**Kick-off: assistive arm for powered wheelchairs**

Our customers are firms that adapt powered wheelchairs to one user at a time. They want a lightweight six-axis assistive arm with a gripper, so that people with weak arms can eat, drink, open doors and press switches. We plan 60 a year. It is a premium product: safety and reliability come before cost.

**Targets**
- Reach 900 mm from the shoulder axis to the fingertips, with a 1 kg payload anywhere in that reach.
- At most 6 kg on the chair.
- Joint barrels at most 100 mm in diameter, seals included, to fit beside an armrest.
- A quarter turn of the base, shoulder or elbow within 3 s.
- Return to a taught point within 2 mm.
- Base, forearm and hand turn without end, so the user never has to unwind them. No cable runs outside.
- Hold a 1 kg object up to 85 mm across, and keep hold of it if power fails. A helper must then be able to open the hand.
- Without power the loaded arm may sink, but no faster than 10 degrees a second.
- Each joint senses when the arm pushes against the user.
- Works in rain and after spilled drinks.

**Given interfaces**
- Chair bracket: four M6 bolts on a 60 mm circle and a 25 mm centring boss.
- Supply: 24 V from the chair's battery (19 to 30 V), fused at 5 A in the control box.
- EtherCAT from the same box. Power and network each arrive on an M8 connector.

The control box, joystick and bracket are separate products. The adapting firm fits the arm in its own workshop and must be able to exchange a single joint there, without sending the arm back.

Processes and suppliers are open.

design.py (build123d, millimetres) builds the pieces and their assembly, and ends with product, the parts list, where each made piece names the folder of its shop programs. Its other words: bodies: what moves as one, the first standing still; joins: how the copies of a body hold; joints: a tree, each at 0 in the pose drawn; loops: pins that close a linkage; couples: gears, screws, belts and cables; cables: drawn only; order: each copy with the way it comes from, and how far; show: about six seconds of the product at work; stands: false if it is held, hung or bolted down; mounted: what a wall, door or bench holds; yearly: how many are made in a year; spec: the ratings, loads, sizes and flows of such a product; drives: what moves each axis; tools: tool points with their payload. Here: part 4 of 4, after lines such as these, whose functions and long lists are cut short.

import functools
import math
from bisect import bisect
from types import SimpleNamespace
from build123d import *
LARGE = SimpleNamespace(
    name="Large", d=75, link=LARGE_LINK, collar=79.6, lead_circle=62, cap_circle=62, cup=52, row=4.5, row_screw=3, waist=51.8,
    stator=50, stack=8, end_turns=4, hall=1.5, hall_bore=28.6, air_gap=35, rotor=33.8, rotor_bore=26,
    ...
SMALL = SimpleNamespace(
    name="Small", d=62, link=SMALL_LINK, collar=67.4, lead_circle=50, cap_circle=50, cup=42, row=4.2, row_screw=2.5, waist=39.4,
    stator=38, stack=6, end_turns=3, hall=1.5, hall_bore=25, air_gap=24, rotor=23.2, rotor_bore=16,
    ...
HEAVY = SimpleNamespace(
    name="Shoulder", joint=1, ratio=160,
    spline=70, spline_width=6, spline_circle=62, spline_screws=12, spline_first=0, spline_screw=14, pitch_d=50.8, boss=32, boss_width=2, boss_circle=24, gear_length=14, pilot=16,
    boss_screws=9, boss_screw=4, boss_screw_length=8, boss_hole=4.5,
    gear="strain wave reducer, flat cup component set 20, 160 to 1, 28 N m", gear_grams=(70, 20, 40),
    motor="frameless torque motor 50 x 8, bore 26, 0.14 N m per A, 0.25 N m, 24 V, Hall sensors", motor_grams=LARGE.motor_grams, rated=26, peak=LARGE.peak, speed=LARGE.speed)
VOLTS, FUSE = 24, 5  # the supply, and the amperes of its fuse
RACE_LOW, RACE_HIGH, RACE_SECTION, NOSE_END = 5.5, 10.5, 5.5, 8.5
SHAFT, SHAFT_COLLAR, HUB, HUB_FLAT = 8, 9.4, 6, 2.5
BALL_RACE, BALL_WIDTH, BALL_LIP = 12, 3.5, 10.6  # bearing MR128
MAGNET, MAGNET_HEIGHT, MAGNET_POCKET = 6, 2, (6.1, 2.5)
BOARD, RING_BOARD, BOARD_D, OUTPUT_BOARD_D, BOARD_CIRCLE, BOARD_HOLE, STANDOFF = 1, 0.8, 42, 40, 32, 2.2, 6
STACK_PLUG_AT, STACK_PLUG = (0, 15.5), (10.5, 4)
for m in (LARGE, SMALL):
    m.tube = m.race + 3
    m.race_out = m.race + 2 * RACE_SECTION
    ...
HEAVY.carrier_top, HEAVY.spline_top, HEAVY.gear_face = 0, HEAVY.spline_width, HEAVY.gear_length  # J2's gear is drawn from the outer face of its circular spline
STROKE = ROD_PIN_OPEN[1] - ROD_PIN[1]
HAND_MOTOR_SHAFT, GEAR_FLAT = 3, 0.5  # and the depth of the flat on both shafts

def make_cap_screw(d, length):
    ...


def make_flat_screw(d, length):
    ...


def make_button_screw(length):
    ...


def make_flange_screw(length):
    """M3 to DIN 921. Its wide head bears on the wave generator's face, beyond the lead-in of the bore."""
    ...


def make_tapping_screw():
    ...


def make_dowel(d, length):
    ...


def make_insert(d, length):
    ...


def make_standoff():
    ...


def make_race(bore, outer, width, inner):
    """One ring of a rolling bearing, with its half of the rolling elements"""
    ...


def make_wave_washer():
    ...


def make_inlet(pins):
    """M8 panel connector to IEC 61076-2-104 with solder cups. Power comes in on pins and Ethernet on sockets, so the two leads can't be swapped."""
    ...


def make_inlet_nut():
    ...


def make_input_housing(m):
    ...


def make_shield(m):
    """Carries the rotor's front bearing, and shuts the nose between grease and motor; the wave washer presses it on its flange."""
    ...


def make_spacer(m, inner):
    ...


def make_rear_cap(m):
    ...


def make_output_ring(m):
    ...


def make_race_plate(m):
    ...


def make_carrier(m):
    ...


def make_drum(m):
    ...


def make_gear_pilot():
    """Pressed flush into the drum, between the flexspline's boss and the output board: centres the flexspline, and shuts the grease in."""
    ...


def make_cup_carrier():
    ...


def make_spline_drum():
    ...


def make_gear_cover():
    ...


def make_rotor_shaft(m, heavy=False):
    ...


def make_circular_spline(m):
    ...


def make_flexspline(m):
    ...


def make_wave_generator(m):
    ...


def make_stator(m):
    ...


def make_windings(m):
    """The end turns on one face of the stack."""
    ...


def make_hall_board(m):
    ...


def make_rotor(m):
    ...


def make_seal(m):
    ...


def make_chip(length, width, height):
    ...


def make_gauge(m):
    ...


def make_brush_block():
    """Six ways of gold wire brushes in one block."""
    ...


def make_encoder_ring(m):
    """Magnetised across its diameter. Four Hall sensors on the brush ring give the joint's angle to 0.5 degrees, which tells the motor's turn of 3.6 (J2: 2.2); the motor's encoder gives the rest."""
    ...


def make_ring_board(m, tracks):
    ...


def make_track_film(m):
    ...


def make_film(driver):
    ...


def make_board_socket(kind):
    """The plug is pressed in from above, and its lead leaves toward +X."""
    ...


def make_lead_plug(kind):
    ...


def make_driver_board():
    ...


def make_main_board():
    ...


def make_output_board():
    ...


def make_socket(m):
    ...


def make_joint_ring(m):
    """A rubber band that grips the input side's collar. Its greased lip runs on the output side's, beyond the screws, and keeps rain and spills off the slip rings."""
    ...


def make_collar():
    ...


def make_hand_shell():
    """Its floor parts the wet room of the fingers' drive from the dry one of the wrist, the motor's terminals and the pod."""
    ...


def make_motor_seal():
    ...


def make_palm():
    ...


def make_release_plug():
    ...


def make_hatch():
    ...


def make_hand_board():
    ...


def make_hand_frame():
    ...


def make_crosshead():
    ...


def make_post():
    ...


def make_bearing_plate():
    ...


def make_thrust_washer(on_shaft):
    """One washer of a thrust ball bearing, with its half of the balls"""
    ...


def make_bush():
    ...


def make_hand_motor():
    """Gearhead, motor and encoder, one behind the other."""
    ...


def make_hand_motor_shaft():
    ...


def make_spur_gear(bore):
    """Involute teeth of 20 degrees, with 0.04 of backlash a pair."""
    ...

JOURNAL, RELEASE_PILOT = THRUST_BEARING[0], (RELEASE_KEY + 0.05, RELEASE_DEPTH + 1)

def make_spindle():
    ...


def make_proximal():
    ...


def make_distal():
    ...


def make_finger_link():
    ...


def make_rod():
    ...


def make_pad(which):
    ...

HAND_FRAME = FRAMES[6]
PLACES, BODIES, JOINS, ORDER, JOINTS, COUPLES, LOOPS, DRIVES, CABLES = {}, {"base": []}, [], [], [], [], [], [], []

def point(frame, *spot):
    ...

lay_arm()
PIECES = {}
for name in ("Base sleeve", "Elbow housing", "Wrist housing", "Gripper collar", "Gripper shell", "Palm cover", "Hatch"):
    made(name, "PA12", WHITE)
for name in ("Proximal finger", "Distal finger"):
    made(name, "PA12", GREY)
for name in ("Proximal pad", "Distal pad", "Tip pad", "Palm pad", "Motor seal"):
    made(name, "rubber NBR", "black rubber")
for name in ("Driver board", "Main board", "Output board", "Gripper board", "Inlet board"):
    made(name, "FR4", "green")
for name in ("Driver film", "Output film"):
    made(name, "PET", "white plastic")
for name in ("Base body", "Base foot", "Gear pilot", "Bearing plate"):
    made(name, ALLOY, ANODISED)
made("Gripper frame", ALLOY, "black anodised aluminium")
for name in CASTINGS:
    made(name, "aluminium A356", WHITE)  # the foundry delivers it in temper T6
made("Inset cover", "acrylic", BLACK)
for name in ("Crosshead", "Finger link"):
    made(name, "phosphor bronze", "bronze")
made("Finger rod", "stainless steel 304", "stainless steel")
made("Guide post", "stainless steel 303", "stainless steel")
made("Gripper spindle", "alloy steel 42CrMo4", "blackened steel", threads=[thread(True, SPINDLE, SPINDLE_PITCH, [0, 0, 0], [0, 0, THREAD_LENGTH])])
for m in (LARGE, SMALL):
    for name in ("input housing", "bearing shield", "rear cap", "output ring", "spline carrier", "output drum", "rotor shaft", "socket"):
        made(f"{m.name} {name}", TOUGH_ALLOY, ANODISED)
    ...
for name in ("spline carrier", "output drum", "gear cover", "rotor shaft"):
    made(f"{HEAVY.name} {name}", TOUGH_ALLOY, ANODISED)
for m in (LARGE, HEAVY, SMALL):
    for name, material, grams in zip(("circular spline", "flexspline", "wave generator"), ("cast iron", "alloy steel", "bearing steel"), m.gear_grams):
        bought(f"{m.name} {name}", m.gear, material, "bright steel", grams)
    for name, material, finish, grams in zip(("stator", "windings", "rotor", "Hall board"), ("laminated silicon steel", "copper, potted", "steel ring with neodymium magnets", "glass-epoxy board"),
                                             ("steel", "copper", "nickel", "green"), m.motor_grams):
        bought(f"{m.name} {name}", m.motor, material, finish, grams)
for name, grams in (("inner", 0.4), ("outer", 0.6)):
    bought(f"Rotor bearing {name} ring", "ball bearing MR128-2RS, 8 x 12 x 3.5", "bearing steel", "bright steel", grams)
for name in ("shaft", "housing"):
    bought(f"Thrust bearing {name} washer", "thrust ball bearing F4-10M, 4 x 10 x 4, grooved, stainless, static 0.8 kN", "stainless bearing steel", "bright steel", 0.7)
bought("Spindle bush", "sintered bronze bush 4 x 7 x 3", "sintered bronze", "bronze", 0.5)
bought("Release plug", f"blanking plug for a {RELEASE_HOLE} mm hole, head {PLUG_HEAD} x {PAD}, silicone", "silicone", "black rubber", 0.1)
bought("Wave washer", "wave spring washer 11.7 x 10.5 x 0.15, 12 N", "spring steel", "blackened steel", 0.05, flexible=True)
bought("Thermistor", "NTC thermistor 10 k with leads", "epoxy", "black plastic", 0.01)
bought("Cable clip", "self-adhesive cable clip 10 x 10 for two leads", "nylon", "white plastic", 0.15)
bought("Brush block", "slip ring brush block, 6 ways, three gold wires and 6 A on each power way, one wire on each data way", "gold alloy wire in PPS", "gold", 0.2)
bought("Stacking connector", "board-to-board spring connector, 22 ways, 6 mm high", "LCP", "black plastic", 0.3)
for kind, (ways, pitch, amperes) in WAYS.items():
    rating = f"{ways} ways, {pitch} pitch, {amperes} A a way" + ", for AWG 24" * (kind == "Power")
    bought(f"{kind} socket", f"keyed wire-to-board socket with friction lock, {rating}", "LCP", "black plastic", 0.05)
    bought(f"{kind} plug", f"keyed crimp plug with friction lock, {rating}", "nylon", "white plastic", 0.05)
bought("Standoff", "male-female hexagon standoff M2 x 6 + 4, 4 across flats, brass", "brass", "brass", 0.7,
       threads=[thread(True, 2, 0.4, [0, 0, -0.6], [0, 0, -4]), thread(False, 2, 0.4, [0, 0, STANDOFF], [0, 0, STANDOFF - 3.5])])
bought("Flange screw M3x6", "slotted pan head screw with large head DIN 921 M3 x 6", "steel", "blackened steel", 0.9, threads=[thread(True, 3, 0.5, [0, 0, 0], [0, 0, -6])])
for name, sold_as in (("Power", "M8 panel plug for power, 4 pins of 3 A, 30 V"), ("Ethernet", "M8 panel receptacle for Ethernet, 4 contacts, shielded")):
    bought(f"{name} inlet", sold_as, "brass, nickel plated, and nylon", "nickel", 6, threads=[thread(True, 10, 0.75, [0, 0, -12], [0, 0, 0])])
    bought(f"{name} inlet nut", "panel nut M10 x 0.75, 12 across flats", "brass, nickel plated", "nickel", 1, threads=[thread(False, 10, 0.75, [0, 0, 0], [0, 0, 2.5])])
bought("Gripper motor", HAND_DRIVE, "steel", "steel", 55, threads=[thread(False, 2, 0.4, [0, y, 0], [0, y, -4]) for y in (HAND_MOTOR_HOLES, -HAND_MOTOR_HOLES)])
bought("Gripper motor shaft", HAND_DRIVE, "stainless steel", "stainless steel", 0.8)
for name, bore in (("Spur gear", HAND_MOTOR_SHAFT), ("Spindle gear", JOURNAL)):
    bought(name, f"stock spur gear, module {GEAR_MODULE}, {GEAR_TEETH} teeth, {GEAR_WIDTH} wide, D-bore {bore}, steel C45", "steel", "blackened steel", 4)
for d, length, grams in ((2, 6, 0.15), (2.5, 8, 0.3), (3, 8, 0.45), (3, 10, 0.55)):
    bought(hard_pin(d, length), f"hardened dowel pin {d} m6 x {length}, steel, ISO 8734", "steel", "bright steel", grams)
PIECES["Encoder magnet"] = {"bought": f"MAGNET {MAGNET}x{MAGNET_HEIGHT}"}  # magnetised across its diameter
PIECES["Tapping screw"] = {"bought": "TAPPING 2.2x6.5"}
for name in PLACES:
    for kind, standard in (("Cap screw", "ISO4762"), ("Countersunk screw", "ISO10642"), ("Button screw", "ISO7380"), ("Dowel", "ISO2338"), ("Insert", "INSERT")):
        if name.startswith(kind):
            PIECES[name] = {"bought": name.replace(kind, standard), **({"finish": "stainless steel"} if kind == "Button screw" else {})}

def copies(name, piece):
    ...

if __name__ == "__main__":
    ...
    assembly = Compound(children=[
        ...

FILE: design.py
        *copies("Large joint ring", make_joint_ring(LARGE)),  # Large joint ring
        *copies("Large brush ring", make_ring_board(LARGE, False)),  # Large brush ring
        *copies("Large track ring", make_ring_board(LARGE, True)),  # Large track ring
        *copies("Large track film", make_track_film(LARGE)),  # Large track film
        *copies("Large circular spline", make_circular_spline(LARGE)),  # Large circular spline
        *copies("Large flexspline", make_flexspline(LARGE)),  # Large flexspline
        *copies("Large wave generator", make_wave_generator(LARGE)),  # Large wave generator
        *copies("Large stator", make_stator(LARGE)),  # Large stator
        *copies("Large windings", make_windings(LARGE)),  # Large windings
        *copies("Large Hall board", make_hall_board(LARGE)),  # Large Hall board
        *copies("Large rotor", make_rotor(LARGE)),  # Large rotor
        *copies("Large seal", make_seal(LARGE)),  # Large seal
        *copies("Large strain gauge", make_gauge(LARGE)),  # Large strain gauge
        *copies("Large encoder ring", make_encoder_ring(LARGE)),  # Large encoder ring
        *copies("Large output bearing inner ring", make_race(LARGE.race, LARGE.race_out, RACE_HIGH - RACE_LOW, True)),  # Large output bearing inner ring
        *copies("Large output bearing outer ring", make_race(LARGE.race, LARGE.race_out, RACE_HIGH - RACE_LOW, False)),  # Large output bearing outer ring
        *copies("Shoulder spline carrier", make_cup_carrier()),  # Shoulder spline carrier
        *copies("Shoulder output drum", make_spline_drum()),  # Shoulder output drum
        *copies("Shoulder gear cover", make_gear_cover()),  # Shoulder gear cover
        *copies("Shoulder rotor shaft", make_rotor_shaft(LARGE, heavy=True)),  # Shoulder rotor shaft
        *copies("Shoulder circular spline", make_circular_spline(HEAVY)),  # Shoulder circular spline
        *copies("Shoulder flexspline", make_flexspline(HEAVY)),  # Shoulder flexspline
        *copies("Shoulder wave generator", make_wave_generator(HEAVY)),  # Shoulder wave generator
        *copies("Shoulder stator", make_stator(LARGE)),  # Shoulder stator
        *copies("Shoulder windings", make_windings(LARGE)),  # Shoulder windings
        *copies("Shoulder Hall board", make_hall_board(LARGE)),  # Shoulder Hall board
        *copies("Shoulder rotor", make_rotor(LARGE)),  # Shoulder rotor
        *copies("Small input housing", make_input_housing(SMALL)),  # Small input housing
        *copies("Small bearing shield", make_shield(SMALL)),  # Small bearing shield
        *copies("Small rear cap", make_rear_cap(SMALL)),  # Small rear cap
        *copies("Small output ring", make_output_ring(SMALL)),  # Small output ring
        *copies("Small race plate", make_race_plate(SMALL)),  # Small race plate
        *copies("Small inner spacer", make_spacer(SMALL, inner=True)),  # Small inner spacer
        *copies("Small outer spacer", make_spacer(SMALL, inner=False)),  # Small outer spacer
        *copies("Small spline carrier", make_carrier(SMALL)),  # Small spline carrier
        *copies("Small output drum", make_drum(SMALL)),  # Small output drum
        *copies("Small rotor shaft", make_rotor_shaft(SMALL)),  # Small rotor shaft
        *copies("Small socket", make_socket(SMALL)),  # Small socket
        *copies("Small joint ring", make_joint_ring(SMALL)),  # Small joint ring
        *copies("Small brush ring", make_ring_board(SMALL, False)),  # Small brush ring
        *copies("Small track ring", make_ring_board(SMALL, True)),  # Small track ring
        *copies("Small track film", make_track_film(SMALL)),  # Small track film
        *copies("Small circular spline", make_circular_spline(SMALL)),  # Small circular spline
        *copies("Small flexspline", make_flexspline(SMALL)),  # Small flexspline
        *copies("Small wave generator", make_wave_generator(SMALL)),  # Small wave generator
        *copies("Small stator", make_stator(SMALL)),  # Small stator
        *copies("Small windings", make_windings(SMALL)),  # Small windings
        *copies("Small Hall board", make_hall_board(SMALL)),  # Small Hall board
        *copies("Small rotor", make_rotor(SMALL)),  # Small rotor
        *copies("Small seal", make_seal(SMALL)),  # Small seal
        *copies("Small strain gauge", make_gauge(SMALL)),  # Small strain gauge
        *copies("Small encoder ring", make_encoder_ring(SMALL)),  # Small encoder ring
        *copies("Small output bearing inner ring", make_race(SMALL.race, SMALL.race_out, RACE_HIGH - RACE_LOW, True)),  # Small output bearing inner ring
        *copies("Small output bearing outer ring", make_race(SMALL.race, SMALL.race_out, RACE_HIGH - RACE_LOW, False)),  # Small output bearing outer ring
        *copies("Gear pilot", make_gear_pilot()),  # Gear pilot
        *copies("Driver film", make_film(driver=True)),  # Driver film
        *copies("Output film", make_film(driver=False)),  # Output film
        *copies("Driver board", make_driver_board()),  # Driver board
        *copies("Main board", make_main_board()),  # Main board
        *copies("Output board", make_output_board()),  # Output board
        *copies("Power socket", make_board_socket("Power")),  # Power socket
        *copies("Data socket", make_board_socket("Data")),  # Data socket
        *copies("Sensor socket", make_board_socket("Sensor")),  # Sensor socket
        *copies("Motor socket", make_board_socket("Motor")),  # Motor socket
        *copies("Power plug", make_lead_plug("Power")),  # Power plug
        *copies("Data plug", make_lead_plug("Data")),  # Data plug
        *copies("Sensor plug", make_lead_plug("Sensor")),  # Sensor plug
        *copies("Motor plug", make_lead_plug("Motor")),  # Motor plug
        *copies("Stacking connector", make_chip(*STACK_PLUG, STANDOFF)),  # Stacking connector
        *copies("Brush block", make_brush_block()),  # Brush block
        *copies("Thermistor", make_chip(2.4, 1.4, 1)),  # Thermistor
        *copies("Encoder magnet", make_dowel(MAGNET, MAGNET_HEIGHT)),  # Encoder magnet
        *copies("Rotor bearing inner ring", make_race(SHAFT, BALL_RACE, BALL_WIDTH, True)),  # Rotor bearing inner ring
        *copies("Rotor bearing outer ring", make_race(SHAFT, BALL_RACE, BALL_WIDTH, False)),  # Rotor bearing outer ring
        *copies("Wave washer", make_wave_washer()),  # Wave washer
        *copies("Standoff", make_standoff()),  # Standoff
        *copies("Power inlet", make_inlet(pins=True)),  # Power inlet
        *copies("Power inlet nut", make_inlet_nut()),  # Power inlet nut
        *copies("Ethernet inlet", make_inlet(pins=False)),  # Ethernet inlet
        *copies("Ethernet inlet nut", make_inlet_nut()),  # Ethernet inlet nut
        *copies("Gripper collar", make_collar()),  # Gripper collar
        *copies("Gripper shell", make_hand_shell()),  # Gripper shell
        *copies("Palm cover", make_palm()),  # Palm cover
        *copies("Hatch", make_hatch()),  # Hatch
        *copies("Gripper board", make_hand_board()),  # Gripper board
        *copies("Gripper frame", make_hand_frame()),  # Gripper frame
        *copies("Crosshead", make_crosshead()),  # Crosshead
        *copies("Guide post", make_post()),  # Guide post
        *copies("Bearing plate", make_bearing_plate()),  # Bearing plate
        *copies("Gripper motor", make_hand_motor()),  # Gripper motor
        *copies("Gripper motor shaft", make_hand_motor_shaft()),  # Gripper motor shaft
        *copies("Motor seal", make_motor_seal()),  # Motor seal
        *copies("Spur gear", make_spur_gear(HAND_MOTOR_SHAFT)),  # Spur gear
        *copies("Spindle gear", make_spur_gear(JOURNAL)),  # Spindle gear
        *copies("Gripper spindle", make_spindle()),  # Gripper spindle
        *copies("Thrust bearing shaft washer", make_thrust_washer(on_shaft=True)),  # Thrust bearing shaft washer
        *copies("Thrust bearing housing washer", make_thrust_washer(on_shaft=False)),  # Thrust bearing housing washer
        *copies("Spindle bush", make_bush()),  # Spindle bush
        *copies("Release plug", make_release_plug()),  # Release plug
        *copies("Proximal finger", make_proximal()),  # Proximal finger
        *copies("Distal finger", make_distal()),  # Distal finger
        *copies("Finger link", make_finger_link()),  # Finger link
        *copies("Finger rod", make_rod()),  # Finger rod
        *copies("Proximal pad", make_pad("proximal")),  # Proximal pad
        *copies("Distal pad", make_pad("distal")),  # Distal pad
        *copies("Tip pad", make_pad("tip")),  # Tip pad
        *copies("Palm pad", make_pad("palm")),  # Palm pad
        *copies("Cap screw M1.6x8", make_cap_screw(1.6, 8)),  # Cap screw M1.6x8
        *copies("Cap screw M2x4", make_cap_screw(2, 4)),  # Cap screw M2x4
        *copies("Cap screw M2x6", make_cap_screw(2, 6)),  # Cap screw M2x6
        *copies("Cap screw M2x8", make_cap_screw(2, 8)),  # Cap screw M2x8
        *copies("Cap screw M3x5", make_cap_screw(3, 5)),  # Cap screw M3x5
        *copies("Cap screw M3x8", make_cap_screw(3, 8)),  # Cap screw M3x8
        *copies("Cap screw M3x10", make_cap_screw(3, 10)),  # Cap screw M3x10
        *copies("Cap screw M3x14", make_cap_screw(3, 14)),  # Cap screw M3x14
        *copies("Cap screw M4x6", make_cap_screw(4, 6)),  # Cap screw M4x6
        *copies("Cap screw M4x8", make_cap_screw(4, 8)),  # Cap screw M4x8
        *copies("Countersunk screw M2x10", make_flat_screw(2, 10)),  # Countersunk screw M2x10
        *copies("Countersunk screw M2.5x6", make_flat_screw(2.5, 6)),  # Countersunk screw M2.5x6
        *copies("Countersunk screw M3x6", make_flat_screw(3, 6)),  # Countersunk screw M3x6
        *copies("Countersunk screw M3x8", make_flat_screw(3, 8)),  # Countersunk screw M3x8
        *copies("Countersunk screw M3x10", make_flat_screw(3, 10)),  # Countersunk screw M3x10
        *copies("Countersunk screw M3x12", make_flat_screw(3, 12)),  # Countersunk screw M3x12
        *copies("Dowel 2x5", make_dowel(2, 5)),  # Dowel 2x5
        *copies("Dowel 3x18", make_dowel(3, 18)),  # Dowel 3x18
        *copies("Hardened pin 2x6", make_dowel(2, 6)),  # Hardened pin 2x6
        *copies("Hardened pin 2.5x8", make_dowel(2.5, 8)),  # Hardened pin 2.5x8
        *copies("Hardened pin 3x8", make_dowel(3, 8)),  # Hardened pin 3x8
        *copies("Hardened pin 3x10", make_dowel(3, 10)),  # Hardened pin 3x10
        *copies("Flange screw M3x6", make_flange_screw(6)),  # Flange screw M3x6
        *copies("Button screw M3x16", make_button_screw(16)),  # Button screw M3x16
        *copies("Tapping screw", make_tapping_screw()),  # Tapping screw
        *copies("Insert M2.5x4", make_insert(2.5, 4)),  # Insert M2.5x4
        *copies("Insert M3x6", make_insert(3, 6)),  # Insert M3x6
    ])

product = {
    "name": "Assistive robot arm",
    "yearly": 60,
    "pieces": PIECES,
    "bodies": BODIES,
    "joins": JOINS,  # every screw that goes into metal has thread locker
    "joints": JOINTS,
    "couples": COUPLES,
    "loops": LOOPS,
    "drives": DRIVES,  # J2 holds and lifts the level, loaded arm within its rated torque; its controller keeps it to the same peak as J1 and J3
    "tools": [{"on": "Palm cover-1", "at": point(HAND_FRAME, 0, 0, 150), "payload_kg": 1}],
    # Supply: one rail, 24 V (19 to 30 V) from the chair's battery, on two pins a pole of the power inlet. The master box, which is a unit of its own,
    # holds the 5 A fuse and the stop switch that cuts this rail, and keeps the sum of the drives' currents under 5 A; they take about 1.5 A in use.
    # The inlet board clamps the rail and isolates the EtherCAT line. From it a power lead and a data lead run to the main board of J1, through its slip rings to its output board, and so on to the gripper board.
    # Each power lead has four cores of AWG 24 (3.5 A each). Two of them, two ways of 4 A in each plug, and two brush blocks of 6 A at each slip ring carry each pole, so the fuse is the weakest link.
    # Each data lead has four cores of AWG 28. Sensor, data and motor plugs have 3, 4 and 9 ways at 1.2 pitch, the power plugs 4 at 1.7.
    # Each main board clamps the rail, makes 3.3 V (0.3 A) for its controller, network chip and accelerometer, and passes the rail to its driver board through the stacking connector.
    # Each motor (2.5 A peak in the phases) hangs on its driver board by one plug, with a lead for the phases and one for the Hall sensors and the thermistor; the motor encoder is a chip under that board.
    # Four Hall sensors on the brush ring read the output's ring magnet; their converter and the strain gauges' amplifier reach the main board by the sensor lead. Driver board and brush ring make their own 3.3 V.
    # The gripper board drives the gripper motor (limited to 0.31 A; it shuts with 0.27 A, so that it can always free the screw) and reads its encoder and thermistor, likewise by two leads on one plug.
    # There are no fans and, no brakes: without supply a relay on each driver board shorts the windings, and the loaded arm sinks at about 5 degrees a second.
    "cables": CABLES,
    "order": ORDER,
    "show": [{"move": {"J1": -35, "J2": 50, "J3": -45, "J5": -25, "J6": -18, "grip": 0.65 * STROKE}, "seconds": 2.4},
             {"move": {"J2": 75, "J3": -55, "J5": -5, "grip": STROKE}, "seconds": 1.3},
             {"move": {"grip": 0.65 * STROKE}, "seconds": 1.3},
             {"move": {"J1": 45, "J2": 20, "J3": -50, "J4": -60, "J5": 35, "J6": 45}, "seconds": 2},
             {"move": {"J1": 0, "J2": 0, "J3": 0, "J4": 0, "J5": 0, "J6": 0, "grip": 0}, "seconds": 2.4}],
    "stands": False,
    "mounted": ["Base foot-1"],
    "spec": {"grams": 5000, "volts": VOLTS, "watts": VOLTS * FUSE, "mates": [["Base foot-1", "PCD 60"]]},
}
